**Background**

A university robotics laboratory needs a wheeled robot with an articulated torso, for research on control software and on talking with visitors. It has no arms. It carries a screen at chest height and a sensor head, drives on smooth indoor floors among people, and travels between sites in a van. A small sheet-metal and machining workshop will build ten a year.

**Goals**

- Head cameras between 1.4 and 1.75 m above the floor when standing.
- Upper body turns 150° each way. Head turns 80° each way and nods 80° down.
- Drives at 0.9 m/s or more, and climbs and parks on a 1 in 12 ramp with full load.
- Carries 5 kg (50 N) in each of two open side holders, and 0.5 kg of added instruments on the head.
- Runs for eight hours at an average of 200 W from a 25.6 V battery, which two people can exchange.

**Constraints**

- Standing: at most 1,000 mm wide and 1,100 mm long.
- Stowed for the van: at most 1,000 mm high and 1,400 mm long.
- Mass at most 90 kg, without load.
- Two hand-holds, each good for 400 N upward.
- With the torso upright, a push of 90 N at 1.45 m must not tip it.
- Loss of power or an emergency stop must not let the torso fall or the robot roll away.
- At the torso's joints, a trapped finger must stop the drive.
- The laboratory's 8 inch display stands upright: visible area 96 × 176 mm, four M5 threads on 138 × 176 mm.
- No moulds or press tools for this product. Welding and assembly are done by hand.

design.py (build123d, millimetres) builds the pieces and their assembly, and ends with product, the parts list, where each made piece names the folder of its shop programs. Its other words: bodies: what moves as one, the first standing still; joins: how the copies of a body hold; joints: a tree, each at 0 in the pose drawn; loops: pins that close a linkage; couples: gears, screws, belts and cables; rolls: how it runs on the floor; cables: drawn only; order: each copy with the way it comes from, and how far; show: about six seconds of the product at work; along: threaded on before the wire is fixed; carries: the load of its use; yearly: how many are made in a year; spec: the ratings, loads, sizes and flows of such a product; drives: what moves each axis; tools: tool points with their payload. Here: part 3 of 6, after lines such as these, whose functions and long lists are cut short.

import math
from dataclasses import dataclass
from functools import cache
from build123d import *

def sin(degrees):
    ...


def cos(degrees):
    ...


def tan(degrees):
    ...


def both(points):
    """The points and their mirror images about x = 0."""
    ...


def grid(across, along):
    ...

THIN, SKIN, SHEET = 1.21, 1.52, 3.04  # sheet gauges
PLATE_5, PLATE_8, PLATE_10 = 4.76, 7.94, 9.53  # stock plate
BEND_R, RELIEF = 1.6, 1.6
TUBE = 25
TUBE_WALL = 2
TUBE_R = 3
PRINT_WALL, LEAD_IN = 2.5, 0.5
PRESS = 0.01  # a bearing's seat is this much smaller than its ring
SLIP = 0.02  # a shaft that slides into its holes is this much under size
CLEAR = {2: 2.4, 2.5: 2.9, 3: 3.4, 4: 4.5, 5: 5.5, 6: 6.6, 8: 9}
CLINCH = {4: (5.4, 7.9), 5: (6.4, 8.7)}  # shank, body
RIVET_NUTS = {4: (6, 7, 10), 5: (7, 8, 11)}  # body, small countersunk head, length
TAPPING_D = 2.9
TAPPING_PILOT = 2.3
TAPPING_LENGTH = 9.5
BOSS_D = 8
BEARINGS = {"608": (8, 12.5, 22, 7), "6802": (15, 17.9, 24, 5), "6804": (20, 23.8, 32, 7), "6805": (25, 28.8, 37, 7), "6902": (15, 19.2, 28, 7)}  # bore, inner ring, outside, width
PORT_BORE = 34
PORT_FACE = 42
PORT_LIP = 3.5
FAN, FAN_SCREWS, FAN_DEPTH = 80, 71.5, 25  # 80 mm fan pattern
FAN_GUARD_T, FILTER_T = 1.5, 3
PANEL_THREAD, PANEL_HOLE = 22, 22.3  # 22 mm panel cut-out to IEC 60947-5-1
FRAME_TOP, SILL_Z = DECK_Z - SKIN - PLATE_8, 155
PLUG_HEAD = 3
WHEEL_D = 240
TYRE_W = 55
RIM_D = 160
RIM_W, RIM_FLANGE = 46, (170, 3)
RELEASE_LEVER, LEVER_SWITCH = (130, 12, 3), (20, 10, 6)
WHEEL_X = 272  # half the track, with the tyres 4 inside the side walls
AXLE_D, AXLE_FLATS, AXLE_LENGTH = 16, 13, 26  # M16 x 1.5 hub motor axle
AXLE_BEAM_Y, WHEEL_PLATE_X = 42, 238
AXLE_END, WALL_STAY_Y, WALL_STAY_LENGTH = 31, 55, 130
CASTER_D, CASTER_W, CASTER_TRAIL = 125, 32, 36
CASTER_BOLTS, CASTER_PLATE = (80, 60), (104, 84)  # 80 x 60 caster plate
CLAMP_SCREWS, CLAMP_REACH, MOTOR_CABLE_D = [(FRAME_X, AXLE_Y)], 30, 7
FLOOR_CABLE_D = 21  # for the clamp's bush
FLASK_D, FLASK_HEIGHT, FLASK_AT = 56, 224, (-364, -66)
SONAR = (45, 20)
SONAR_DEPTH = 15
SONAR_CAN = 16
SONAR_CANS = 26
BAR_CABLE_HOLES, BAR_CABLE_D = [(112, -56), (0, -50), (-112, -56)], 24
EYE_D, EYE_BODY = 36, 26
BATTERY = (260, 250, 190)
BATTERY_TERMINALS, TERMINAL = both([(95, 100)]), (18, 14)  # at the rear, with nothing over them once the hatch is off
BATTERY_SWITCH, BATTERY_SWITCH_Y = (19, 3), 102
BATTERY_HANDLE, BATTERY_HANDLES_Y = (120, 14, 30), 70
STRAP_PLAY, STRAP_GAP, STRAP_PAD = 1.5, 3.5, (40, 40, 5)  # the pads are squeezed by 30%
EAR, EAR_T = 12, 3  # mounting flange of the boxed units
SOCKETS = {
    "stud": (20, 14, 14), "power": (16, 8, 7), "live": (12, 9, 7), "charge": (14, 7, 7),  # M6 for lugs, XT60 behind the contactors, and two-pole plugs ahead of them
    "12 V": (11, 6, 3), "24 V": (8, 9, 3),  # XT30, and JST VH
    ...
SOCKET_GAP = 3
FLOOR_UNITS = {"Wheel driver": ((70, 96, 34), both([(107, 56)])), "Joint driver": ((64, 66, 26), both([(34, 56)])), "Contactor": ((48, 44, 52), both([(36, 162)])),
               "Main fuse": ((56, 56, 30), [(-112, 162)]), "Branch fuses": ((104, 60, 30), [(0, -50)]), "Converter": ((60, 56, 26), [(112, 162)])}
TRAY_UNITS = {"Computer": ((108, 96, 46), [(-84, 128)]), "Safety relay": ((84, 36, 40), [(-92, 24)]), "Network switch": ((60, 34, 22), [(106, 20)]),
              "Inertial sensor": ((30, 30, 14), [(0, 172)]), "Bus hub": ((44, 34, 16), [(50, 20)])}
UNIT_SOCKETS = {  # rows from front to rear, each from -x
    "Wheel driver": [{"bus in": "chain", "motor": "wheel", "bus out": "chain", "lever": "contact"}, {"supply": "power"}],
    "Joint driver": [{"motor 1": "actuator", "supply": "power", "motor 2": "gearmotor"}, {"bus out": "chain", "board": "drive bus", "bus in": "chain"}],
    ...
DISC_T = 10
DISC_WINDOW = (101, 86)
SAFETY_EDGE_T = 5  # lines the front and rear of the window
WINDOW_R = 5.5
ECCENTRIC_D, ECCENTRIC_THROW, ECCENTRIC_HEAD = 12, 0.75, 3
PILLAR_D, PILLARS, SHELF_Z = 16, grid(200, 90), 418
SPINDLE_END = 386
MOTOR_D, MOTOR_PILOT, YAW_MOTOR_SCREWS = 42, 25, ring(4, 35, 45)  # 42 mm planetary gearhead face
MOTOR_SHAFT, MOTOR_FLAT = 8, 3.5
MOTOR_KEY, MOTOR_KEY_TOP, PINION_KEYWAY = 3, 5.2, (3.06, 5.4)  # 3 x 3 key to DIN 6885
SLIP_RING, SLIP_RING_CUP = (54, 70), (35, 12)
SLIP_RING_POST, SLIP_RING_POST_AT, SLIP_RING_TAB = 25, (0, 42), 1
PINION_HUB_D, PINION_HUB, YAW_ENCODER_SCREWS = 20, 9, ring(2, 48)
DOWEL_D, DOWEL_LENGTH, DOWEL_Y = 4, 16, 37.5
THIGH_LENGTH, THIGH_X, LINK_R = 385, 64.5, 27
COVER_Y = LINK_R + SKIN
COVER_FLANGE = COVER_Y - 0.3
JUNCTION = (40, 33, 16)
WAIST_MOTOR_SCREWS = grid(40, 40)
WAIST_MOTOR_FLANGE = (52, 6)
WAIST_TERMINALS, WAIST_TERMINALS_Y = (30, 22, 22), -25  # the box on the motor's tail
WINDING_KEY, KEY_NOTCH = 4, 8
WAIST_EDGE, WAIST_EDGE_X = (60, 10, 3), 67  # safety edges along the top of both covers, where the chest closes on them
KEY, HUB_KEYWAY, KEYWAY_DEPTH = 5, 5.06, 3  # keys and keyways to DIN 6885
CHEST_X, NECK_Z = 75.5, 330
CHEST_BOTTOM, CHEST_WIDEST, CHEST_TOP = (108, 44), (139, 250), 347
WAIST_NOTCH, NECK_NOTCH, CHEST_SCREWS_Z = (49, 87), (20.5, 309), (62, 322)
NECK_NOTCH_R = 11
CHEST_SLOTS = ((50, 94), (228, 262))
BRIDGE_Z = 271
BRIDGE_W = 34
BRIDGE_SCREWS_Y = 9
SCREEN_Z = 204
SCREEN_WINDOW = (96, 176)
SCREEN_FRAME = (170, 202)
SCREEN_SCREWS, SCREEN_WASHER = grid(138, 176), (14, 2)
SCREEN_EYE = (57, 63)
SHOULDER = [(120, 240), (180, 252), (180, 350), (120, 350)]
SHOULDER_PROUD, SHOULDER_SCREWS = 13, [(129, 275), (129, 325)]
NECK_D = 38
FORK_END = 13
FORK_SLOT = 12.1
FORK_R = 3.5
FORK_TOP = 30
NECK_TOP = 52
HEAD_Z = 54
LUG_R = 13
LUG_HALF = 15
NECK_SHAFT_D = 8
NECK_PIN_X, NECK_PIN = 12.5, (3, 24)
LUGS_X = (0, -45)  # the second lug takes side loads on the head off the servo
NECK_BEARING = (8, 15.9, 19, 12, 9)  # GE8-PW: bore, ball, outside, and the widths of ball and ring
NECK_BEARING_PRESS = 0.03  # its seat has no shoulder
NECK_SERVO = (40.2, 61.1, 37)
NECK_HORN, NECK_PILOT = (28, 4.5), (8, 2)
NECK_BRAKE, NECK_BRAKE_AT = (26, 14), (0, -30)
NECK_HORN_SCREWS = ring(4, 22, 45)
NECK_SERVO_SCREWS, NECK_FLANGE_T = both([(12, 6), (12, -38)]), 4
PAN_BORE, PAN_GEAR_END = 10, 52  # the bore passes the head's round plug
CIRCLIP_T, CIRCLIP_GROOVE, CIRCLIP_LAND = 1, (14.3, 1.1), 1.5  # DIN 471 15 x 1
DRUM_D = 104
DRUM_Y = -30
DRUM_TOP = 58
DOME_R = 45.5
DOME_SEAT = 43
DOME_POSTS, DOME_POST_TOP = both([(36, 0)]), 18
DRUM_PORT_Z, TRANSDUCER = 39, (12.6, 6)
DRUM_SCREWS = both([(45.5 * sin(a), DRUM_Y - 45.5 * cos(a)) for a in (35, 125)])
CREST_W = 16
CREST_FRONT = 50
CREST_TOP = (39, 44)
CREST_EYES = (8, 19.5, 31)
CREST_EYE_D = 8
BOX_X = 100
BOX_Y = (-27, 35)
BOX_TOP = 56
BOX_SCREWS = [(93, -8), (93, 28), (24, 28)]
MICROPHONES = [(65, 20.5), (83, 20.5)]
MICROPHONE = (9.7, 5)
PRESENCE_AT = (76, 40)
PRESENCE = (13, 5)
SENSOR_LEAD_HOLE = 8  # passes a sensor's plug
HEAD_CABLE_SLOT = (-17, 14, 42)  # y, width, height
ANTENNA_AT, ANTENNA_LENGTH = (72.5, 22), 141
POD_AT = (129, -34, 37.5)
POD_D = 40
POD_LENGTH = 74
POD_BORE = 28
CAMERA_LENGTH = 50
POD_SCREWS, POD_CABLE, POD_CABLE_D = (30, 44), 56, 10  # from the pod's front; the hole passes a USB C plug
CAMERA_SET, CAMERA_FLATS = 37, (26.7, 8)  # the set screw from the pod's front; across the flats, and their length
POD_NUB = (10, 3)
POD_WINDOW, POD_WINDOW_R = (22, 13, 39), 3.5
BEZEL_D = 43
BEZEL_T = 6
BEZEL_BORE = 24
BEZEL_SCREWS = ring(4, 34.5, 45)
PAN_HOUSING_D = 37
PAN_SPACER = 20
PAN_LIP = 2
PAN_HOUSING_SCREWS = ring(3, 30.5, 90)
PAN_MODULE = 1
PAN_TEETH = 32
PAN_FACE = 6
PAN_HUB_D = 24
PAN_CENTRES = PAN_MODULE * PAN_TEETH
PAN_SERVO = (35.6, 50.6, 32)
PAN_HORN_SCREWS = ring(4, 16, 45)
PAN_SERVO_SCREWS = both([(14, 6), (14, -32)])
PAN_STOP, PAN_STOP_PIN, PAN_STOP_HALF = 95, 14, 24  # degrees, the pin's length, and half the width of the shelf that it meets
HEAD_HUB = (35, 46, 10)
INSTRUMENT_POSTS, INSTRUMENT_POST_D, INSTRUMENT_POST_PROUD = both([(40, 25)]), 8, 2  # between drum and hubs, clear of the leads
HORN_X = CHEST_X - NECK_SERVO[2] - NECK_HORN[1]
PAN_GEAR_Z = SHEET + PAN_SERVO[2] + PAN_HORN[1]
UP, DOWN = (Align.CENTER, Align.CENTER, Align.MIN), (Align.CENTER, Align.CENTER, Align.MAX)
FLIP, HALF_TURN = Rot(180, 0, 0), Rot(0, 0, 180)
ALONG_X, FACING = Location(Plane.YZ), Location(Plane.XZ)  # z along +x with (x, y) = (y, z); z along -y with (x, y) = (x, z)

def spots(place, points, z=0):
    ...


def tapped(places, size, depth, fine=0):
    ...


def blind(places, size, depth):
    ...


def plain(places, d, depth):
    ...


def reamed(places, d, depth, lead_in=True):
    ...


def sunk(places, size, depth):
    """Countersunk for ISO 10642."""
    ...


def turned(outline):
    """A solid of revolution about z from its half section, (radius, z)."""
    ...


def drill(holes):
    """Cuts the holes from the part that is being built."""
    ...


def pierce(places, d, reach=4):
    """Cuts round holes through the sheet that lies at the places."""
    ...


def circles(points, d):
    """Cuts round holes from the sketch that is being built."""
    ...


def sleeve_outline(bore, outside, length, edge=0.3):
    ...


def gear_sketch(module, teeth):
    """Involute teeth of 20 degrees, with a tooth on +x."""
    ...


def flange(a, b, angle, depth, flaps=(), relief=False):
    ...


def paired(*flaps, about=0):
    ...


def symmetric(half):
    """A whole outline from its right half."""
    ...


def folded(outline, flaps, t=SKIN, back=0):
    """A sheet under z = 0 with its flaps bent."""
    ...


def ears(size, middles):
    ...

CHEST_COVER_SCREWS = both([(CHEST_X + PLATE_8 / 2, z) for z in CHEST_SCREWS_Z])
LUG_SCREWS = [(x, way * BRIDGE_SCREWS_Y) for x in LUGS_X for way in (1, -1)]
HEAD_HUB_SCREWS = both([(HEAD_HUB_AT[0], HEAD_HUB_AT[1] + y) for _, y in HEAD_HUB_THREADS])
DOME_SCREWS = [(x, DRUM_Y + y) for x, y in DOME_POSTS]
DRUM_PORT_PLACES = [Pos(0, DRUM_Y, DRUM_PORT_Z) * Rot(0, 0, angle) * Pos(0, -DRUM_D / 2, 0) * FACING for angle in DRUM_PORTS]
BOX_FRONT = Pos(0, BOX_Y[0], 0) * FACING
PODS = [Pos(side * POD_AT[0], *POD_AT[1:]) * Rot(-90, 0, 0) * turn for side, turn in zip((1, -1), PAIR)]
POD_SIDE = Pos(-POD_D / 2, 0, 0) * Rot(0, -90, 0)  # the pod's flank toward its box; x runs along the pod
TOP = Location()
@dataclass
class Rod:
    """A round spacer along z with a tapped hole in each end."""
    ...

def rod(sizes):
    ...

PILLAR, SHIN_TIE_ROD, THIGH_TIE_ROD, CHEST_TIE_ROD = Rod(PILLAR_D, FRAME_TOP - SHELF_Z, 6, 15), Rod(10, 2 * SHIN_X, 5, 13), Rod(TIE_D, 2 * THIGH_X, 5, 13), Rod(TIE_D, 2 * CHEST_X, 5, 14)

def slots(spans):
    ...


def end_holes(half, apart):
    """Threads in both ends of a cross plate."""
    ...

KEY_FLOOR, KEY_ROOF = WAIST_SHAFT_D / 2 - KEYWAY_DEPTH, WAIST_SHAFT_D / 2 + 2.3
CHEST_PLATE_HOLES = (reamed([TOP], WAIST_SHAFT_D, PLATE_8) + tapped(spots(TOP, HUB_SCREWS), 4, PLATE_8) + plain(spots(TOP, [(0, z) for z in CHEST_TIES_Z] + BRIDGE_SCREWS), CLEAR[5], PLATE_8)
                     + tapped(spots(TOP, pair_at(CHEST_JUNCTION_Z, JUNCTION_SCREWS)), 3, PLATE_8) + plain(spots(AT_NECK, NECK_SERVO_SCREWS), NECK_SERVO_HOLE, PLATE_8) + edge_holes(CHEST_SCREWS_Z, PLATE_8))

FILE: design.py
def make_chest_plate():
    with BuildPart() as plate:
        with BuildSketch() as blank:
            Rectangle(2 * LINK_R, CHEST_TOP - 3, align=(Align.CENTER, Align.MIN))
            fillet(blank.vertices().group_by(Axis.Y)[-1], 3)
            Circle(LINK_R)
            slots(CHEST_SLOTS)
        extrude(amount=-PLATE_8)
        drill(CHEST_PLATE_HOLES)
    return plate.part


def make_chest_tie():
    return rod(CHEST_TIE_ROD)


def chest_edge(z):
    return (CHEST_BOTTOM[0] + (z - CHEST_BOTTOM[1]) * (CHEST_WIDEST[0] - CHEST_BOTTOM[0]) / (CHEST_WIDEST[1] - CHEST_BOTTOM[1]), z)


def chest_cover_blank():
    bottom = CHEST_BOTTOM[1]
    outline = symmetric([NECK_NOTCH, (NECK_NOTCH[0], CHEST_TOP), (CHEST_WIDEST[0], CHEST_TOP), CHEST_WIDEST, CHEST_BOTTOM, (WAIST_NOTCH[0], bottom), WAIST_NOTCH])
    return outline, paired(flange((WAIST_NOTCH[0], bottom), (WAIST_NOTCH[0], WAIST_NOTCH[1] - RELIEF), 90, COVER_FLANGE, relief=True),
                           flange(chest_edge(CHEST_WIDEST[1]), chest_edge(bottom + 0.6), 90, COVER_FLANGE), flange((NECK_NOTCH[0], CHEST_TOP), (CHEST_WIDEST[0], CHEST_TOP), 90, COVER_FLANGE))


def make_chest_rear_cover():
    with BuildPart() as cover:
        add(folded(*chest_cover_blank()))
        fillet(cover.edges().filter_by(Axis.Z).filter_by_position(Axis.Y, NECK_NOTCH[1] - 1, NECK_NOTCH[1] + 1), NECK_NOTCH_R)
        pierce(spots(TOP, CHEST_COVER_SCREWS + both(SHOULDER_SCREWS)), CLEAR[3])
    return cover.part


def screen_openings():
    with BuildSketch() as openings:
        RectangleRounded(*SCREEN_WINDOW, 3)
        with Locations(*SCREEN_SCREWS):
            Circle(CLEAR[5] / 2)
        with Locations(SCREEN_EYE):
            Circle(2.5)
    return openings.sketch


def make_chest_front_cover():
    with BuildPart() as cover:
        add(make_chest_rear_cover())
        extrude(Pos(0, SCREEN_Z) * screen_openings(), amount=-SKIN, mode=Mode.SUBTRACT)
    return cover.part


def make_screen_frame():
    with BuildPart() as frame:
        with BuildSketch():
            RectangleRounded(*SCREEN_FRAME, 4)
            add(screen_openings(), mode=Mode.SUBTRACT)
        extrude(amount=-SHEET)
    return frame.part


@cache
def make_shoulder_a():
    """Half a shoulder: front left and rear right."""
    with BuildPart() as half:
        with BuildSketch(Plane.XY.offset(-COVER_FLANGE)) as outline:
            Polygon(*SHOULDER, align=None)
        extrude(amount=COVER_FLANGE + SHOULDER_PROUD)
        chamfer(half.edges().group_by(Axis.Z)[-1], 1)
        with BuildSketch(Plane.XY.offset(-COVER_FLANGE)):
            add(outline.sketch_local)
            offset(amount=-PRINT_WALL, kind=Kind.INTERSECTION)
        extrude(amount=COVER_FLANGE + SHOULDER_PROUD - PRINT_WALL, mode=Mode.SUBTRACT)
        with BuildSketch():
            Polygon((100, 230), (chest_edge(230)[0] + 0.5, 230), (chest_edge(260)[0] + 0.5, 260), (140, SHOULDER[2][1] - PRINT_WALL), (100, SHOULDER[2][1] - PRINT_WALL), align=None)
        extrude(amount=-COVER_Y, mode=Mode.SUBTRACT)
        with Locations(*SHOULDER_SCREWS):
            Cylinder(BOSS_D / 2, SHOULDER_PROUD - 1, align=UP)
            Cylinder(TAPPING_PILOT / 2, TAPPING_LENGTH, align=UP, mode=Mode.SUBTRACT)
    return half.part


def make_shoulder_b():
    return mirror(make_shoulder_a(), Plane.YZ)


# ================================================================ neck
BRIDGE_HOLES = end_holes(CHEST_X, BRIDGE_SCREWS_Y) + plain(spots(TOP, LUG_SCREWS), CLEAR[4], PLATE_10)
LUG_HEIGHT = NECK_Z - BRIDGE_Z - PLATE_10
LUG_HOLES = reamed([TOP], NECK_BEARING[2] - NECK_BEARING_PRESS, PLATE_10) + blind([Pos(y, -LUG_HEIGHT, -PLATE_10 / 2) * Rot(90, 0, 0) for x, y in LUG_SCREWS if not x], 4, 12)


def make_neck_bridge():
    with BuildPart() as bridge:
        with BuildSketch():
            RectangleRounded(2 * CHEST_X, BRIDGE_W, 1)
        extrude(amount=-PLATE_10)
        drill(BRIDGE_HOLES)
    return bridge.part


def make_neck_lug():
    with BuildPart() as lug:
        with BuildSketch():
            Polygon(*symmetric([(LUG_R, 0), (LUG_HALF, -LUG_HEIGHT)]), align=None)
            Circle(LUG_R)
        extrude(amount=-PLATE_10)
        drill(LUG_HOLES)
    return lug.part


PAN_JOURNAL, PAN_SHOULDER = (BEARINGS["6802"][0] - SLIP) / 2, BEARINGS["6802"][1] / 2 - 0.2
GROOVE_Z, GROOVE_TOP = HEAD_Z + PAN_GEAR_END, HEAD_Z + PAN_GEAR_END + CIRCLIP_GROOVE[1]
NECK_END, PAN_BORE_END = GROOVE_TOP + CIRCLIP_LAND, FORK_TOP - 4
NECK_BLANK = [(0, -FORK_END), (NECK_D / 2 - 3, -FORK_END), (NECK_D / 2, 3 - FORK_END), (NECK_D / 2, NECK_TOP - 1), (NECK_D / 2 - 1, NECK_TOP), (PAN_SHOULDER, NECK_TOP), (PAN_SHOULDER, HEAD_Z + SHEET),
              (PAN_JOURNAL, HEAD_Z + SHEET), (PAN_JOURNAL, GROOVE_Z), (CIRCLIP_GROOVE[0] / 2, GROOVE_Z), (CIRCLIP_GROOVE[0] / 2, GROOVE_TOP), (PAN_JOURNAL, GROOVE_TOP),
              (PAN_JOURNAL, NECK_END - LEAD_IN), (PAN_JOURNAL - LEAD_IN, NECK_END), (0, NECK_END)]
NECK_HOLES = reamed([Pos(NECK_D / 2, 0, 0) * ALONG_X], NECK_SHAFT_D, NECK_D, lead_in=False) + plain([Pos(NECK_PIN_X, 3 - NECK_D / 2, 0) * FACING], NECK_PIN[0], NECK_D - 6)
PAN_SET_Z, SET_FLAT, SET_FLAT_LENGTH = PAN_GEAR_Z + PAN_FACE + 3.7, 0.4, 6.35
PIN_SLOT, PIN_SLOT_FLOOR = DOWEL_D + SLIP, 4.2


def make_neck():
    """Fork, column and hollow pan spindle in one. The gear's pin keys into its slot, and a circlip holds gear, bearings and head on it."""
    with BuildPart() as neck:
        add(turned(NECK_BLANK))
        with Locations((0, 0, PAN_BORE_END)):
            Cylinder(PAN_BORE / 2, NECK_END, align=UP, mode=Mode.SUBTRACT)
        with BuildSketch(Plane.XZ):
            with Locations((0, FORK_TOP)):
                RectangleRounded(FORK_SLOT, 60, FORK_R, align=(Align.CENTER, Align.MAX))
        extrude(amount=NECK_D, both=True, mode=Mode.SUBTRACT)
        with Locations((0, PAN_JOURNAL - SET_FLAT, HEAD_Z + PAN_SET_Z)):
            Box(12, 2, SET_FLAT_LENGTH, align=(Align.CENTER, Align.MIN, Align.CENTER), mode=Mode.SUBTRACT)
        with BuildSketch(Plane.XZ.offset(PIN_SLOT_FLOOR)):
            with Locations((0, NECK_END)):
                SlotCenterToCenter(2 * (NECK_END - HEAD_Z - PAN_SET_Z + LEAD_IN), PIN_SLOT, rotation=90)
        extrude(amount=PAN_JOURNAL, mode=Mode.SUBTRACT)
        drill(NECK_HOLES)
    return neck.part


NECK_SHAFT_R, NECK_FLANGE_X = (NECK_SHAFT_D - SLIP) / 2, HORN_X - NECK_FLANGE_T
NECK_SHAFT_END = LUGS_X[1] - FORK_SLOT / 2 - 1
PILOT_R, PILOT_END = (NECK_PILOT[0] - SLIP) / 2, HORN_X + NECK_PILOT[1]
NECK_SHAFT = [(0, NECK_SHAFT_END), (NECK_SHAFT_R - LEAD_IN, NECK_SHAFT_END), (NECK_SHAFT_R, NECK_SHAFT_END + LEAD_IN), (NECK_SHAFT_R, NECK_FLANGE_X), (NECK_HORN[0] / 2, NECK_FLANGE_X), (NECK_HORN[0] / 2, HORN_X),
              (PILOT_R, HORN_X), (PILOT_R, PILOT_END - 0.3), (PILOT_R - 0.3, PILOT_END), (0, PILOT_END)]
NECK_SHAFT_HOLES = plain(spots(TOP, NECK_HORN_SCREWS, HORN_X), CLEAR[2.5], NECK_FLANGE_T) + plain([Pos(NECK_SHAFT_R, 0, NECK_PIN_X) * ALONG_X], NECK_PIN[0], NECK_SHAFT_D)


def make_neck_shaft():
    """Runs in two self-aligning bearings, is pinned to the fork, and centres the servo's horn on its pilot"""
    with BuildPart() as shaft:
        add(turned(NECK_SHAFT))
        drill(NECK_SHAFT_HOLES)
    return shaft.part


# ================================================================ head
PAN_SERVO_AT = Pos(0, -PAN_CENTRES)
HEAD_PLATE_HOLES = sunk([Pos(x, y, -SHEET) * FLIP for x, y in PAN_HOUSING_SCREWS], 3, SHEET)
INSTRUMENT_POST = Rod(INSTRUMENT_POST_D, BOX_TOP - SHEET + INSTRUMENT_POST_PROUD, 4, 10)


def make_instrument_post():
    """Carries added instruments over the head boxes."""
    return rod(INSTRUMENT_POST)


def make_head_plate():
    with BuildPart() as plate:
        with BuildSketch():
            with Locations((0, BOX_Y[0])):
                RectangleRounded(2 * BOX_X, BOX_Y[1] - BOX_Y[0], 1.5, align=(Align.CENTER, Align.MIN))
            with Locations((0, DRUM_Y)):
                Circle(DRUM_D / 2)
            circles([(0, 0)], 20)
            circles(DRUM_SCREWS + DOME_SCREWS + both(BOX_SCREWS) + HEAD_HUB_SCREWS, CLEAR[3])
            circles(INSTRUMENT_POSTS, CLEAR[4])
            circles([(x, y - PAN_CENTRES) for x, y in PAN_SERVO_SCREWS], CLEAR[2.5])
        extrude(amount=-SHEET)
        drill(HEAD_PLATE_HOLES)
    return plate.part


PAN_SEAT, PAN_SEAT_DEPTH = (BEARINGS["6802"][2] - PRESS) / 2, 2 * BEARINGS["6802"][3] + PAN_SPACER
PAN_HOUSING = [(PAN_SEAT + LEAD_IN, 0), (PAN_HOUSING_D / 2, 0), (PAN_HOUSING_D / 2, PAN_SEAT_DEPTH + PAN_LIP - LEAD_IN), (PAN_HOUSING_D / 2 - LEAD_IN, PAN_SEAT_DEPTH + PAN_LIP), (10, PAN_SEAT_DEPTH + PAN_LIP),
               (10, PAN_SEAT_DEPTH), (PAN_SEAT, PAN_SEAT_DEPTH), (PAN_SEAT, LEAD_IN)]
PAN_HOUSING_HOLES = blind([Pos(x, y) * FLIP for x, y in PAN_HOUSING_SCREWS], 3, 8.5)
PAN_SPACER_OUTLINE = sleeve_outline(20, 2 * PAN_SEAT - 0.1, PAN_SPACER)
PAN_SLEEVE = sleeve_outline(2 * PAN_JOURNAL + 0.12, 2 * PAN_SHOULDER, PAN_SPACER, 0.2)


def make_pan_housing():
    with BuildPart() as housing:
        add(turned(PAN_HOUSING))
        drill(PAN_HOUSING_HOLES)
    return housing.part


def make_pan_spacer():
    return turned(PAN_SPACER_OUTLINE)


def make_pan_sleeve():
    """Lies between the inner rings, which slide on to the spindle."""
    return turned(PAN_SLEEVE)


PAN_GEAR_NOSE, PAN_GEAR_TOP = PAN_GEAR_Z - SHEET - PAN_SEAT_DEPTH, PAN_GEAR_END - PAN_GEAR_Z
PAN_GEAR_BORE, PAN_PINION_BORE = 2 * PAN_JOURNAL + SLIP, 8
PAN_GEAR_HOLES = tapped([Pos(0, PAN_HUB_D / 2, PAN_SET_Z - PAN_GEAR_Z) * Rot(-90, 0, 0)], 4, PAN_HUB_D / 2 - PAN_JOURNAL + 0.5)
PAN_GEAR_HOLES += reamed([Pos(0, -PAN_HUB_D / 2, PAN_SET_Z - PAN_GEAR_Z) * FACING], DOWEL_D - SLIP, PAN_HUB_D / 2 - PAN_JOURNAL + 0.5, lead_in=False)
PAN_PINION_HOLES = plain(spots(TOP, PAN_HORN_SCREWS, PAN_FACE), CLEAR[2], PAN_FACE)


def make_pan_gear():
    """Stands still on the spindle; its nose holds the bearings down. The pin in its hub is key and stop in one, and the set screw takes up its play."""
    with BuildPart() as gear:
        extrude(gear_sketch(PAN_MODULE, PAN_TEETH), amount=PAN_FACE)
        Cylinder(PAN_HUB_D / 2, PAN_GEAR_TOP, align=UP)
        Cylinder(PAN_SHOULDER, PAN_GEAR_NOSE, align=DOWN)
        Cylinder(PAN_GEAR_BORE / 2, 60, mode=Mode.SUBTRACT)
        drill(PAN_GEAR_HOLES)
    return gear.part


def make_pan_pinion():
    with BuildPart() as pinion:
        extrude(gear_sketch(PAN_MODULE, PAN_TEETH), amount=PAN_FACE)
        Cylinder(PAN_PINION_BORE / 2, 20, mode=Mode.SUBTRACT)
        drill(PAN_PINION_HOLES)
    return pinion.part


def screw_bosses(points):
    with Locations(*spots(TOP, points, SHEET)):
        Cylinder(BOSS_D / 2 + 0.75, TAPPING_LENGTH + 1, align=UP)
        Cylinder(TAPPING_PILOT / 2, TAPPING_LENGTH - 1, align=UP, mode=Mode.SUBTRACT)


def sockets(places, sizes, sink=0.3):
    """Seats for round sensors, each with a floor and a hole for the plug."""
    d, depth = sizes
    with Locations(*(at * Pos(0, 0, -1.5) for at in places)):
        Cylinder(d / 2 + 1.7, depth + sink, align=DOWN)
    with Locations(*places):
        Cylinder(d / 2 + 0.1, 2 * (depth + sink), mode=Mode.SUBTRACT)
        Cylinder(SENSOR_LEAD_HOLE / 2, 2 * (depth + 3), mode=Mode.SUBTRACT)

def make_drum():
    """The leads pass its two slots to the hubs outside; the shelf at its back stops the pan."""
    r = DRUM_D / 2
    with BuildPart() as drum:
        add(Pos(0, DRUM_Y) * turned([(r, SHEET), (r, DRUM_TOP - 1), (r - 1, DRUM_TOP), (DOME_SEAT, DRUM_TOP), (DOME_SEAT, DRUM_TOP - PRINT_WALL), (r - PRINT_WALL, DRUM_TOP - PRINT_WALL), (r - PRINT_WALL, SHEET)]))
        screw_bosses(DRUM_SCREWS)
        sockets(DRUM_PORT_PLACES, TRANSDUCER, 0.6)
        with BuildSketch(Plane.XY.offset(PAN_GEAR_Z + PAN_FACE + 1)):
            face = lambda x: (x, DOWEL_D / 2 / sin(PAN_STOP) - x / tan(PAN_STOP))
            Polygon(*symmetric([(PAN_STOP_HALF, r), face(PAN_STOP_HALF), face(PAN_HUB_D / 4)]), align=None)
            with Locations((0, DRUM_Y)):
                Circle(r - 1, mode=Mode.INTERSECT)
            circles([(0, 0)], PAN_HUB_D + 1.2)
        extrude(amount=PAN_GEAR_TOP - PAN_FACE - 1)
        with BuildSketch(Plane.YZ):
            with Locations((HEAD_CABLE_SLOT[0], 0)):
                RectangleRounded(HEAD_CABLE_SLOT[1], 2 * HEAD_CABLE_SLOT[2], 4)
        extrude(amount=DRUM_D, both=True, mode=Mode.SUBTRACT)
        pierce([Pos(0, DRUM_Y - r, 13) * FACING], 2.5)
    return drum.part


def make_dome():
    """A lid that goes on last, with two screws from under the head. Its crest holds the range finder."""
    crest = lambda inset: [(inset - CREST_FRONT, -5 * bool(inset)), (0, -5 * bool(inset)), (0, CREST_TOP[1] - inset), (inset - CREST_FRONT, CREST_TOP[0] - inset)]
    with BuildPart() as dome:
        Sphere(DOME_R, arc_size1=0, align=None)
        Cylinder(DOME_SEAT - 0.15, PRINT_WALL, align=DOWN)
        with BuildSketch(Plane.YZ):
            Polygon(*crest(0), align=None)
        extrude(amount=CREST_W / 2, both=True)
        Sphere(DOME_SEAT - 2, mode=Mode.SUBTRACT)
        with BuildSketch(Plane.YZ):
            Polygon(*crest(2), align=None)
        extrude(amount=CREST_W / 2 - 2, both=True, mode=Mode.SUBTRACT)
        with Locations(*spots(TOP, DOME_POSTS, SHEET - DRUM_TOP)):
            Cylinder(BOSS_D / 2, DRUM_TOP - SHEET + DOME_POST_TOP, align=UP)
            Cylinder(TAPPING_PILOT / 2, TAPPING_LENGTH - 1, align=UP, mode=Mode.SUBTRACT)
        pierce([Pos(0, -CREST_FRONT, z) * FACING for z in CREST_EYES], CREST_EYE_D + 0.3, 3)
    return dome.part


@cache
def make_head_box_left():
    pod = PODS[0]
    with BuildPart() as box:
        with Locations((0.1, BOX_Y[0], SHEET)):
            Box(BOX_X - 0.1, BOX_Y[1] - BOX_Y[0], BOX_TOP - SHEET, align=Align.MIN)
        fillet(box.edges().filter_by(Axis.Z).group_by(Axis.X)[-1], 1.5)
        with Locations((0, BOX_Y[0] + PRINT_WALL, 0)):
            Box(BOX_X - PRINT_WALL, BOX_Y[1] - BOX_Y[0] - 2 * PRINT_WALL, BOX_TOP - PRINT_WALL, align=Align.MIN, mode=Mode.SUBTRACT)
        screw_bosses(BOX_SCREWS)
        with Locations((BOX_X, POD_AT[1] + POD_SCREWS[0] - 6, POD_AT[2])):
            Box(14, POD_CABLE - POD_SCREWS[0] + 14, 16, align=(Align.MIN, Align.MIN, Align.CENTER))
        with Locations(pod):
            Cylinder(POD_D / 2, POD_LENGTH, align=UP, mode=Mode.SUBTRACT)
        with Locations((0, DRUM_Y)):
            Cylinder(DRUM_D / 2 + 0.2, DRUM_TOP, align=UP, mode=Mode.SUBTRACT)
        sockets(spots(BOX_FRONT, MICROPHONES), MICROPHONE)
        sockets(spots(BOX_FRONT, [PRESENCE_AT]), PRESENCE)
        pierce(spots(pod * POD_SIDE, [(z, 0) for z in POD_SCREWS]), CLEAR[3], 14)
        pierce([pod * POD_SIDE * Pos(POD_CABLE, 0)], POD_CABLE_D, 14)
        pierce([Pos(*ANTENNA_AT, BOX_TOP)], 6.5)
        pierce([Pos(*INSTRUMENT_POSTS[0], BOX_TOP)], INSTRUMENT_POST_D + 1)
    return box.part


def make_head_box_right():
    return mirror(make_head_box_left(), Plane.YZ)


POD_DRILL, POD_DRILL_DEPTH = 22, 61
POD = [(POD_BORE / 2 + LEAD_IN, 0), (POD_D / 2, 0), (POD_D / 2, POD_LENGTH - 6), (POD_D / 2 - 6, POD_LENGTH),
       (POD_NUB[0] / 2, POD_LENGTH), (POD_NUB[0] / 2 - 1, POD_LENGTH + POD_NUB[1]), (0, POD_LENGTH + POD_NUB[1]), (0, POD_DRILL_DEPTH + POD_DRILL / 2 / tan(59)), (POD_DRILL / 2, POD_DRILL_DEPTH),
       (POD_DRILL / 2, CAMERA_LENGTH), (POD_BORE / 2, CAMERA_LENGTH), (POD_BORE / 2, LEAD_IN)]
POD_HOLES = (blind([Pos(x, y) * FLIP for x, y in BEZEL_SCREWS], 2, 7) + tapped(spots(POD_SIDE, [(z, 0) for z in POD_SCREWS]), 3, (POD_D - POD_BORE) / 2 + 0.2)
             + tapped([POD_SIDE * Pos(CAMERA_SET, 0)], 4, (POD_D - POD_BORE) / 2 + 0.2) + plain([POD_SIDE * Pos(POD_CABLE, 0)], POD_CABLE_D, (POD_D - POD_DRILL) / 2 + 1.5))
BEZEL = [(BEZEL_BORE / 2, 0), (BEZEL_D / 2, 0), (BEZEL_D / 2, BEZEL_T - 1), (BEZEL_D / 2 - 1, BEZEL_T), (BEZEL_BORE / 2 + 1.5, BEZEL_T), (BEZEL_BORE / 2, BEZEL_T - 1.5)]
BEZEL_HOLES = plain(spots(TOP, BEZEL_SCREWS, BEZEL_T), CLEAR[2], BEZEL_T)


def make_pod():
    with BuildPart() as pod:
        add(turned(POD))
        with BuildSketch(Plane.YZ):
            with Locations((0, POD_WINDOW[2])):
                RectangleRounded(POD_WINDOW[1], POD_WINDOW[0], POD_WINDOW_R)
        extrude(amount=POD_D, mode=Mode.SUBTRACT)
        drill(POD_HOLES)
    return pod.part


def make_bezel():
    with BuildPart() as bezel:
        add(turned(BEZEL))
        drill(BEZEL_HOLES)
    return bezel.part


# ================================================================ standard parts
def socket_screw(d, length, head, key):
    """A screw from its head's half section, which ends on the head's top, with a hexagon socket."""
    top = head[-1][1]
    with BuildPart() as screw:
        add(turned([(0, -length), (0.39 * d, -length), (d / 2, 0.12 * d - length), *head, (0, top)]))
        with BuildSketch(Plane.XY.offset(top)):
            RegularPolygon(key / 2, 6, major_radius=False)
        extrude(amount=-0.35 * d, mode=Mode.SUBTRACT)
    return screw.part


@cache
def make_button_screw(d, length):
    r = min(0.95 * d, 5.25)
    return socket_screw(d, length, [(d / 2, 0), (r, 0), (r, 0.08 * d), (0.9 * r, 0.22 * d), (0.68 * r, 0.42 * d), (0.44 * r, 0.55 * d)], 0.6 * d)


@cache
def make_cap_screw(d, length):
    r = {2: 1.9, 2.5: 2.25, 3: 2.75, 4: 3.5, 5: 4.25, 6: 5, 8: 6.5}[d]
    return socket_screw(d, length, [(d / 2, 0), (r, 0), (r, 0.9 * d), (r - 0.09 * d, d)], 0.8 * d)


@cache
def make_sunk_screw(d, length):
    return socket_screw(d, length, [(d / 2, -0.62 * d), (1.12 * d, 0)], 0.62 * d)


@cache
def make_set_screw(d, length):
    return socket_screw(d, length, [(d / 2, 0)], d / 2)


@cache
def make_tapping_screw():
    r = TAPPING_D / 2
    return turned([(0, -TAPPING_LENGTH), (0.3, -TAPPING_LENGTH), (r, 2.3 - TAPPING_LENGTH), (r, 0), (2.75, 0), (2.75, 1.4), (1.8, 2.4), (0, 2.4)])


@cache
def make_nut(d, flats, height):
    with BuildPart() as nut:
        with BuildSketch():
            RegularPolygon(flats / 2, 6, major_radius=False)
            circles([(0, 0)], d)
        extrude(amount=height)
    return nut.part


@cache
def make_hex_bolt(d, length, flats, height, bore=0):
    """With a bore it is a spacer, tapped in its top."""
    with BuildPart() as bolt:
        with BuildSketch():
            RegularPolygon(flats / 2, 6, major_radius=False)
        extrude(amount=height)
        Cylinder(d / 2, length, align=DOWN)
        if bore:
            with Locations((0, 0, height)):
                Cylinder(d / 2, bore, align=DOWN, mode=Mode.SUBTRACT)
    return bolt.part


@cache
def make_dome_nut():
    with BuildPart() as nut:
        add(make_nut(8, 13, 6.4))
        Cylinder(6.15, 9.8, align=UP)
        with Locations((0, 0, 9.8)):
            Sphere(6.15)
        Cylinder(4, 9.6, align=UP, mode=Mode.SUBTRACT)
    return nut.part


@cache
def make_clinch_nut(d):
    shank, body = CLINCH[d]
    return turned([(d / 2, -0.9), (shank / 2, -0.9), (shank / 2, 0), (body / 2, 0), (body / 2, 2), (d / 2, 2)])


@cache
def make_rivet_nut(d):
    """Without the bulge that setting gives it behind the wall"""
    body, head, length = RIVET_NUTS[d]
    return turned([(d / 2, 0), (head / 2, 0), (body / 2, (body - head) / 2), (body / 2, -length), (d / 2, -length)])


@cache
def make_lock_nut(d, flats, height):
    with BuildPart() as nut:
        add(make_nut(d, flats, 0.8 * d))
        Cylinder(0.47 * flats, height, align=UP)
        Cylinder(d / 2, height, align=UP, mode=Mode.SUBTRACT)
    return nut.part


@cache
def make_dowel(length):
    with BuildPart() as dowel:
        Cylinder(DOWEL_D / 2, length, align=UP)
        chamfer(dowel.edges().filter_by(GeomType.CIRCLE), 0.3)
    return dowel.part


def make_circlip():
    r = CIRCLIP_GROOVE[0] / 2
    with BuildPart() as clip:
        with BuildSketch():
            with Locations((-0.4, 0)):
                Circle(r + 1.8)
            with Locations((r + 1.2, 0)):
                RectangleRounded(4.6, 9, 1.5)
            circles([(0, 0)], 2 * r)
            circles([(r + 1.6, y) for y in (2.7, -2.7)], 1.7)
            Rectangle(2 * r, 2, align=(Align.MIN, Align.CENTER), mode=Mode.SUBTRACT)
        extrude(amount=CIRCLIP_T)
    return clip.part


@cache
def make_screen_washer():
    d, height = SCREEN_WASHER
    return turned([(CLEAR[5] / 2, 0), (d / 2, 0), (d / 2, height / 3), (d / 2 - 0.8, 0.8 * height), (d / 2 - 2, height), (CLEAR[5] / 2, height)])


def make_spring_pin():
    """Without its slit"""
    return turned(sleeve_outline(0.6 * NECK_PIN[0], *NECK_PIN, 0.25))


@cache
def make_key(length, round_ends):
    with BuildPart() as key:
        with BuildSketch(Plane.YZ.offset(KEY_FLOOR)):
            SlotOverall(length, KEY, rotation=90) if round_ends else Rectangle(KEY, length)
        extrude(amount=KEY)
    return key.part


@cache
def make_bearing_ring(name, outer):
    bore, inner, outside, width = BEARINGS[name]
    if outer:
        return turned(sleeve_outline(inner + 0.06, outside, width))
    return turned([(bore / 2, 0.3), (bore / 2 + 0.3, 0), (inner / 2, 0), (inner / 2, width), (bore / 2 + 0.3, width), (bore / 2, width - 0.3)])


@cache
def make_neck_bearing_ring(outer):
    bore, ball, outside, ball_width, width = NECK_BEARING
    with BuildPart() as part:
        if outer:
            Cylinder(outside / 2, width)
            Sphere(ball / 2 + 0.03, mode=Mode.SUBTRACT)
        else:
            Sphere(ball / 2)
            Cylinder(outside / 2, ball_width, mode=Mode.INTERSECT)
            Cylinder(bore / 2, ball_width, mode=Mode.SUBTRACT)
    return part.part


@cache
def make_eccentric_bush():
    with BuildPart() as bush:
        with Locations((0, ECCENTRIC_THROW)):
            add(make_nut(8, 19, ECCENTRIC_HEAD).moved(Pos(0, 0, -ECCENTRIC_HEAD)))
            with Locations((0, 0, -ECCENTRIC_HEAD)):
                Cylinder((ECCENTRIC_D - SLIP) / 2, ECCENTRIC_HEAD + PLATE_8 - 0.5, align=UP)
        Cylinder(4.03, 30, mode=Mode.SUBTRACT)
    return bush.part


@cache
def make_tube_plug():
    with BuildPart() as plug:
        for inset, length in ((0, PLUG_HEAD), (TUBE_WALL, -12)):
            with BuildSketch():
                RectangleRounded(TUBE - 2 * inset, TUBE - 2 * inset, TUBE_R - inset)
            extrude(amount=length)
        Box(17, 17, 12, align=DOWN, mode=Mode.SUBTRACT)
    return plug.part


# ================================================================ bought units, by their outsides
AXLE_SHOULDER = WHEEL_PLATE_X - WHEEL_X


@cache
def make_hub_stator():
    """Its lever, behind the tyre, latches the brake open, so that the robot can be pushed without power; the switch beside it then keeps the drives off."""
    reach, width, thickness = RELEASE_LEVER
    with BuildPart() as stator:
        with BuildSketch(Plane.XY.offset(AXLE_SHOULDER)):
            Circle(AXLE_D / 2)
            Rectangle(AXLE_FLATS, AXLE_D, mode=Mode.INTERSECT)
        extrude(amount=-AXLE_LENGTH)
        add(turned([(0, AXLE_SHOULDER), (12, AXLE_SHOULDER), (12, -17), (68, -17), (68, 17), (12, 17), (12, AXLE_END - 1), (11, AXLE_END), (0, AXLE_END)]))
        with Locations((AXLE_D / 2, width / 2, AXLE_SHOULDER + 1)):
            Box(*LEVER_SWITCH, align=Align.MIN)
        with Locations((0, 0, AXLE_SHOULDER + 2)):
            Box(reach, width, thickness, align=(Align.MIN, Align.CENTER, Align.MIN))
        with Locations((reach, 0, AXLE_SHOULDER + 2 + thickness)):
            Cylinder(8, 22, align=DOWN)
    return stator.part


@cache
def make_hub_rotor():
    r, half, rim, side = RIM_D / 2, RIM_W / 2, RIM_FLANGE[0] / 2, RIM_W / 2 + RIM_FLANGE[1]
    return turned([(12.05, -side), (rim, -side), (rim, -half), (r, -half), (r, half), (rim, half), (rim, side), (r - 4, side), (r - 12, 21), (40, 23), (30, 27), (12.05, 27),
                   (12.05, 17.1), (69, 17.1), (69, -17.1), (12.05, -17.1)])


@cache
def make_tyre():
    """Vulcanised on between the rim's flanges."""
    crown, half, bead = WHEEL_D / 2, TYRE_W / 2, RIM_W / 2
    with BuildPart() as tyre:
        with BuildSketch(Plane.XZ) as section:
            with BuildLine():
                side = [(crown - half, half), (RIM_FLANGE[0] / 2, bead), (RIM_D / 2, bead)]
                Polyline(*side, *((r, -z) for r, z in side[::-1]))
                ThreePointArc((crown - half, -half), (crown, 0), (crown - half, half))
            make_face()
            circles([(crown - half + half * cos(a), half * sin(a)) for a in (-38, -13, 13, 38)], 3.5)
        revolve(axis=Axis.Z)
    return tyre.part


CASTER_AXLE = Pos(0, CASTER_TRAIL, CASTER_D / 2 - SILL_Z + PLATE_5) * ALONG_X


@cache
def make_caster_top():
    with BuildPart() as top:
        with BuildSketch():
            RectangleRounded(CASTER_BOLTS[0] + 20, CASTER_BOLTS[1] + 20, 8)
            circles(grid(*CASTER_BOLTS), CLEAR[8])
        extrude(amount=-3)
        add(turned([(0, -3), (30, -3), (30, -9), (8, -9), (8, -20), (12, -20), (12, -22), (0, -22)]))
    return top.part


@cache
def make_caster_fork():
    drop = CASTER_AXLE.position.Z
    with BuildPart() as fork:
        add(turned([(8.05, -9.05), (32, -9.05), (32, -19.95), (8.05, -19.95)]))
        for x in (CASTER_W / 2 + 0.1, -CASTER_W / 2 - 3.1):
            with BuildSketch(Plane.YZ.offset(x)):
                Polygon((-24, -19), (CASTER_TRAIL - 11, drop - 11), (CASTER_TRAIL + 12, drop - 11), (CASTER_TRAIL + 12, drop + 20), (25, -19), align=None)
            extrude(amount=3)
        with Locations(CASTER_AXLE):
            Cylinder(6, CASTER_W + 14)
    return fork.part


@cache
def make_caster_wheel():
    r, half = CASTER_D / 2, CASTER_W / 2
    side = [(6.05, half), (14, half), (16, 6), (r - 16, 6), (r - 14, half), (r - 4, half), (r, half - 7)]
    return turned([*side, *((x, -z) for x, z in side[::-1])])


UNIT_SIZES = {name: size for name, (size, _) in (FLOOR_UNITS | TRAY_UNITS).items()} | {"Thigh junction": JUNCTION, "Chest junction": JUNCTION, "Head hub": HEAD_HUB}

YAW_MOTOR_LENGTH, WAIST_MOTOR_LENGTH = 112, 146
TERMINAL_LID = Pos(0, WAIST_TERMINALS_Y - 3.5, WAIST_TERMINALS[2] - WAIST_MOTOR_LENGTH)
DRIVE_SOCKETS = {  # each socket's kind, and the face that it stands on
    "Yaw motor": {"lead": ("gearmotor", Pos(0, 0, -YAW_MOTOR_LENGTH) * FLIP)},
    "Waist motor": {"lead": ("gearmotor", Pos(0, -13, -WAIST_MOTOR_LENGTH) * FLIP),
                    **{f"edge {k}": ("edge", TERMINAL_LID * Pos(x, y)) for k, (x, y) in enumerate([(10, -3.5), (-10, -3.5), (-10, 3.5), (10, 3.5)], 1)},
                    **{f"limit {k}": ("limit", TERMINAL_LID * Pos(0, y)) for k, y in enumerate((3.5, -3.5), 1)}},
    "Actuator body": {"lead": ("actuator", Pos(0, -33, 16) * FLIP), "edge 1": ("edge", Pos(-12, -36, 16) * FLIP), "edge 2": ("edge", Pos(19, -33, 35) * ALONG_X)},
    "Neck servo": {"lead": ("servo", Pos(*NECK_BRAKE_AT, NECK_SERVO[2] + NECK_BRAKE[1]))},
    "Pan servo": {"lead": ("servo", Pos(PAN_SERVO[0] / 2, 2, 12) * ALONG_X)},
}


def unit_sockets(name):
    """Each socket's kind, and the middle of its mouth. On a boxed unit they stand in rows on the lid; a junction has them in its ends."""
    if name in DRIVE_SOCKETS:
        return {label: (kind, face * Pos(0, 0, SOCKETS[kind][2])) for label, (kind, face) in DRIVE_SOCKETS[name].items()}
    (_, depth, height), rows, found = UNIT_SIZES[name], UNIT_SOCKETS[name], {}
    for k, row in enumerate(rows):
        end = 2 * k / (len(rows) - 1) - 1
        x = (SOCKET_GAP - sum(SOCKETS[kind][0] + SOCKET_GAP for kind in row.values())) / 2
        for label, kind in row.items():
            wide, deep, high = SOCKETS[kind]
            if "junction" in name:
                found[label] = kind, Pos(x + wide / 2, end * (depth / 2 + high), 10) * Rot(-end * 90, 0, 0)
            else:
                found[label] = kind, Pos(x + wide / 2, end * (depth / 2 - 1.5 - max(SOCKETS[other][1] for other in row.values()) / 2), height + high)
            x += wide + SOCKET_GAP
    return found


def socket_shape(kind):
    wide, deep, high = SOCKETS[kind]
    with BuildPart() as shape:
        if kind == "stud":
            Cylinder(3, high, align=DOWN)
            with Locations((0, 0, -high)):
                Box(wide, deep, 3, align=UP)
                add(make_nut(6, 10, 9))
        else:
            Cylinder(wide / 2, high, align=DOWN) if wide == deep else Box(wide, deep, high, align=DOWN)
            with Locations((wide / 4, deep / 2)):
                Box(wide / 5, deep / 3, high, align=DOWN, mode=Mode.SUBTRACT)
    return shape.part


def add_sockets(name):
    add([at * socket_shape(kind) for kind, at in unit_sockets(name).values()])


@cache
def make_boxed_unit(name, ear_screw=4, fins=0, fuses=0):
    size = width, depth, height = UNIT_SIZES[name]
    with BuildPart() as case:
        if ear_screw:
            with BuildSketch():
                RectangleRounded(18, depth + 2 * EAR, 3)
                circles(ears(size, [(0, 0)]), CLEAR[ear_screw])
            extrude(amount=EAR_T)
        with BuildSketch():
            RectangleRounded(width, depth, 1.5)
        extrude(amount=height)
        add_sockets(name)
        with Locations((0, 0, height)):
            if fins:
                with GridLocations(width / (fins + 1), 0, fins, 1):
                    Box(width / (fins + 1) - 2.5, depth - 34, 6, align=DOWN, mode=Mode.SUBTRACT)
            if fuses:
                with GridLocations(SOCKETS["power"][0] + SOCKET_GAP, 0, fuses, 1):
                    Box(5, 19, 10, align=UP)
    return case.part


@cache
def make_cable_clamp():
    """Its bush lines the hole in the floor; the seam at which it opens is left out"""
    r, bore = FLOOR_CABLE_D / 2 - 0.2, MOTOR_CABLE_D / 2
    with BuildPart() as clamp:
        with BuildSketch():
            with Locations((CLAMP_REACH / 2, 0)):
                SlotCenterToCenter(CLAMP_REACH, 14)
            circles([(0, 0)], CLEAR[5])
            circles([(CLAMP_REACH, 0)], r)
        extrude(amount=EAR_T)
        add(Pos(CLAMP_REACH, 0) * turned([(bore, -6), (r, -6), (r, 0), (r + 2, 0), (r + 2, EAR_T), (7, EAR_T), (7, 12), (bore, 12)]))
    return clamp.part


def make_battery():
    with BuildPart() as battery:
        with BuildSketch():
            RectangleRounded(*BATTERY[:2], 6)
        extrude(amount=BATTERY[2])
        chamfer(battery.edges().group_by(Axis.Z)[-1], 2)
        with Locations(*spots(TOP, BATTERY_TERMINALS, BATTERY[2])):
            Cylinder(TERMINAL[0] / 2, TERMINAL[1], align=UP)
        with Locations((0, BATTERY_SWITCH_Y, BATTERY[2])):
            Cylinder(BATTERY_SWITCH[0] / 2, BATTERY_SWITCH[1], align=UP)
        length, width, height = BATTERY_HANDLE
        with Locations(*((0, way * BATTERY_HANDLES_Y, BATTERY[2]) for way in (1, -1))):
            Box(length, width, height, align=UP)
            Box(length - 16, width, height - 8, align=UP, mode=Mode.SUBTRACT)
    return battery.part


@cache
def make_terminal_cover():
    """A rubber boot over terminal and lug, open toward the cable."""
    d, height = TERMINAL
    with BuildPart() as boot:
        Cylinder(d / 2 + 3, height + 3, align=UP)
        Box(d, 22, height + 3, align=(Align.CENTER, Align.MAX, Align.MIN))
        Cylinder(d / 2 - 0.2, height + 0.5, align=UP, mode=Mode.SUBTRACT)
        Box(d - 4, 22, height + 0.5, align=(Align.CENTER, Align.MAX, Align.MIN), mode=Mode.SUBTRACT)
    return boot.part


@cache
def make_fan_filter():
    """Its frame; the mesh is left out"""
    with BuildPart() as frame:
        with BuildSketch():
            RectangleRounded(FAN + 3, FAN + 3, 5)
            circles([(0, 0)], FAN - 4)
            for turn in (45, -45):
                Rectangle(FAN, 2, rotation=turn)
            circles(grid(FAN_SCREWS, FAN_SCREWS), CLEAR[4])
        extrude(amount=FILTER_T)
    return frame.part


@cache
def make_fan():
    with BuildPart() as fan:
        with BuildSketch():
            RectangleRounded(FAN, FAN, 4)
            circles([(0, 0)], FAN - 4)
            circles(grid(FAN_SCREWS, FAN_SCREWS), CLEAR[4])
            Circle(16)
            with PolarLocations(27, 7):
                Rectangle(25, 3)
        extrude(amount=-FAN_DEPTH)
    return fan.part


@cache
def make_fan_guard():
    with BuildPart() as guard:
        with BuildSketch():
            for r in range(36, 1, -7):
                Circle(r)
                Circle(r - FAN_GUARD_T, mode=Mode.SUBTRACT)
            for turn in (45, -45):
                Rectangle(FAN_SCREWS * math.sqrt(2), 2 * FAN_GUARD_T, rotation=turn)
            with Locations(*grid(FAN_SCREWS, FAN_SCREWS)):
                Circle(4)
            circles(grid(FAN_SCREWS, FAN_SCREWS), CLEAR[4])
        extrude(amount=-FAN_GUARD_T)
    return guard.part


@cache
def make_strap_pad():
    with BuildPart() as pad:
        Box(*STRAP_PAD, align=DOWN)
    return pad.part


@cache
def make_grommet():
    r = BAR_CABLE_D / 2
    return turned([(r - 2, -2), (r + 2, -2), (r + 2, 0), (r + 0.2, 0), (r + 0.2, SKIN + 1), (r - 0.5, SKIN + 2), (r - 2, SKIN + 2)])


def panel_fitting(front):
    return turned([(0, -40), (10, -40), (10, -14), (PANEL_THREAD / 2, -14), (PANEL_THREAD / 2, 0), *front])


def make_stop_button():
    return panel_fitting([(14.5, 0), (14.5, 6), (10, 7), (10, 13), (20, 13), (20, 18), (17, 21), (0, 22.5)])


def make_isolator():
    with BuildPart() as switch:
        add(panel_fitting([(18, 0), (18, 5), (9, 7), (9, 14), (0, 14)]))
        with Locations((0, 0, 20)):
            Box(8, 40, 14)
    return switch.part


def make_charge_socket():
    """With its sprung cap shut."""
    with BuildPart() as inlet:
        add(panel_fitting([(15, 0), (15, 4), (14, 4.5), (15, 5), (15, 7), (13, 8.5), (0, 8.5)]))
        with Locations((0, 15, 4.5)):
            Cylinder(3, 14, rotation=(0, 90, 0))
    return inlet.part


def make_reset_button():
    return panel_fitting([(14.5, 0), (14.5, 9), (12, 9), (12, 7.5), (0, 8)])


def make_stop_antenna():
    return panel_fitting([(24, 0), (24, 10), (21, 15), (14, 17), (0, 17)])


@cache
def make_speaker():
    return turned([(0, -16), (11, -16), (PORT_BORE / 2 - 0.1, -8), (PORT_BORE / 2 - 0.1, 2), (PORT_FACE / 2 - 0.1, 2), (PORT_FACE / 2 - 0.1, PORT_LIP - 0.3), (0, PORT_LIP + 0.5)])


@cache
def make_sonar():
    with BuildPart() as sonar:
        with Locations((0, 0, -SONAR_DEPTH)):
            Box(*SONAR, 1.6, align=UP)
            with Locations(*both([(SONAR_CANS / 2, 0)])):
                Cylinder(SONAR_CAN / 2, SONAR_DEPTH - THIN - 0.2, align=UP)
        with Locations(*both([(SONAR_CANS / 2, 0)])):
            Cylinder(SONAR_CAN / 2 - 2, 10, mode=Mode.SUBTRACT)
    return sonar.part


def make_bar_camera():
    return turned([(0, -SONAR_DEPTH), (EYE_BODY / 2, -SONAR_DEPTH), (EYE_BODY / 2, 0), (EYE_D / 2, 0), (EYE_D / 2, 2), (EYE_D / 2 - 3, 4), (12, 4), (10.5, 7), (8, 9.5), (5, 11), (4, 9.5), (0, 10)])


def make_flask():
    r = FLASK_D / 2
    with BuildPart() as flask:
        Cylinder(r, FLASK_HEIGHT, align=UP)
        fillet(flask.edges().group_by(Axis.Z)[-1], r - 3)
    return flask.part


def motor_case(length, screws=()):
    """A 42 mm planetary gearmotor under its face, with an encoder cap."""
    r = MOTOR_D / 2
    with BuildPart() as case:
        add(turned([(0, -length), (r - 3, -length), (r - 3, 22 - length), (r, 24 - length), (r, -47), (r - 1, -46), (r, -45), (r, 0), (MOTOR_PILOT / 2, 0), (MOTOR_PILOT / 2, 2), (MOTOR_SHAFT / 2 + 0.04, 2),
                    (MOTOR_SHAFT / 2 + 0.04, -14), (0, -14)]))
        if screws:
            with Locations(*screws):
                Cylinder(2, 8, align=DOWN, mode=Mode.SUBTRACT)
    return case.part


def make_yaw_motor():
    with BuildPart() as motor:
        add(motor_case(YAW_MOTOR_LENGTH, YAW_MOTOR_SCREWS))
        add_sockets("Yaw motor")
    return motor.part


def make_waist_motor():
    """A hexagon key that is pushed into its tail lifts the brake, and winds the waist open without power."""
    side, thickness = WAIST_MOTOR_FLANGE
    with BuildPart() as motor:
        add(motor_case(WAIST_MOTOR_LENGTH))
        with BuildSketch():
            RectangleRounded(side, side, 4)
            circles([(0, 0)], 30)
            circles(WAIST_MOTOR_SCREWS, CLEAR[4])
        extrude(amount=-thickness)
        with Locations((0, WAIST_TERMINALS_Y, -WAIST_MOTOR_LENGTH)):
            Box(*WAIST_TERMINALS, align=UP)
        with BuildSketch(Plane.XY.offset(-WAIST_MOTOR_LENGTH)):
            RegularPolygon(WINDING_KEY / 2, 6, major_radius=False)
        extrude(amount=2 * WINDING_KEY, mode=Mode.SUBTRACT)
        add_sockets("Waist motor")
    return motor.part


def make_yaw_motor_shaft():
    """With its key."""
    with BuildPart() as shaft:
        with Locations((0, 0, -13.95)):
            Cylinder(MOTOR_SHAFT / 2 - 0.01, 40, align=UP)
        with Locations((0, 0, 9)):
            Box(MOTOR_KEY_TOP, MOTOR_KEY, 16, align=(Align.MIN, Align.CENTER, Align.MIN))
    return shaft.part


def make_waist_motor_shaft():
    with BuildPart() as shaft:
        with Locations((0, 0, -13.95)):
            Cylinder(MOTOR_SHAFT / 2 - 0.01, 44.4, align=UP)
        with Locations((MOTOR_FLAT, 0, 8)):
            Box(2, 10, 30, align=(Align.MIN, Align.CENTER, Align.MIN), mode=Mode.SUBTRACT)
    return shaft.part


def make_yaw_encoder():
    with BuildPart() as encoder:
        with BuildSketch():
            Circle(28)
            circles([(0, 0)], 36.6)
            circles(YAW_ENCODER_SCREWS, CLEAR[3])
        extrude(amount=-12)
    return encoder.part


def make_yaw_encoder_ring():
    """Its hub lies against the bearing's inner ring."""
    bore, hub, top = BEARINGS["6805"][0] / 2 + 0.03, BEARINGS["6805"][1] / 2 - 0.15, PLATE_10 - BEARINGS["6805"][3]
    return turned([(bore, -10), (18, -10), (18, -2), (hub, -2), (hub, top), (bore, top)])


SLIP_RING_Z = SHELF_Z - PLATE_10 - SLIP_RING_POST
CUP_FLOOR, CUP_SET_Z = SPINDLE_END - SLIP_RING_Z, 7.5


def make_slip_ring():
    """Hangs on its rotor; a thin tab keeps it from turning."""
    d, length = SLIP_RING
    with BuildPart() as case:
        with BuildSketch():
            with Locations((0, SLIP_RING_POST_AT[1] / 2)):
                SlotCenterToCenter(SLIP_RING_POST_AT[1], 12, rotation=90)
            circles([SLIP_RING_POST_AT], CLEAR[4])
        extrude(amount=-SLIP_RING_TAB)
        Cylinder(d / 2, length, align=DOWN)
        Cylinder(10.04, 20, align=DOWN, mode=Mode.SUBTRACT)
    return case.part


def make_slip_ring_rotor():
    (d, height), bore = SLIP_RING_CUP, BEARINGS["6805"][0] / 2
    with BuildPart() as rotor:
        add(turned([(0, -19.95), (10, -19.95), (10, 0.5), (d / 2, 0.5), (d / 2, height), (bore + LEAD_IN, height), (bore, height - LEAD_IN), (bore, CUP_FLOOR), (0, CUP_FLOOR)]))
        pierce([Pos(d / 2, 0, CUP_SET_Z) * ALONG_X], 4, 6)
    return rotor.part


@cache
def make_safety_edge():
    """A finger between it and a cylinder stops the knee within 0.5."""
    with BuildPart() as edge:
        Box(DISC_WINDOW[0] - 2 * WINDOW_R, SAFETY_EDGE_T, DISC_T, align=(Align.CENTER, Align.MAX, Align.MIN))
        fillet(edge.edges().filter_by(Axis.X).group_by(Axis.Y)[0], 2)
    return edge.part


@cache
def make_waist_edge():
    """A finger between it and the chest stops the waist within 1, and the driver backs off by 20 degrees."""
    with BuildPart() as edge:
        Box(*WAIST_EDGE, align=UP)
        fillet(edge.edges().filter_by(Axis.X).group_by(Axis.Z)[-1], 1.5)
    return edge.part
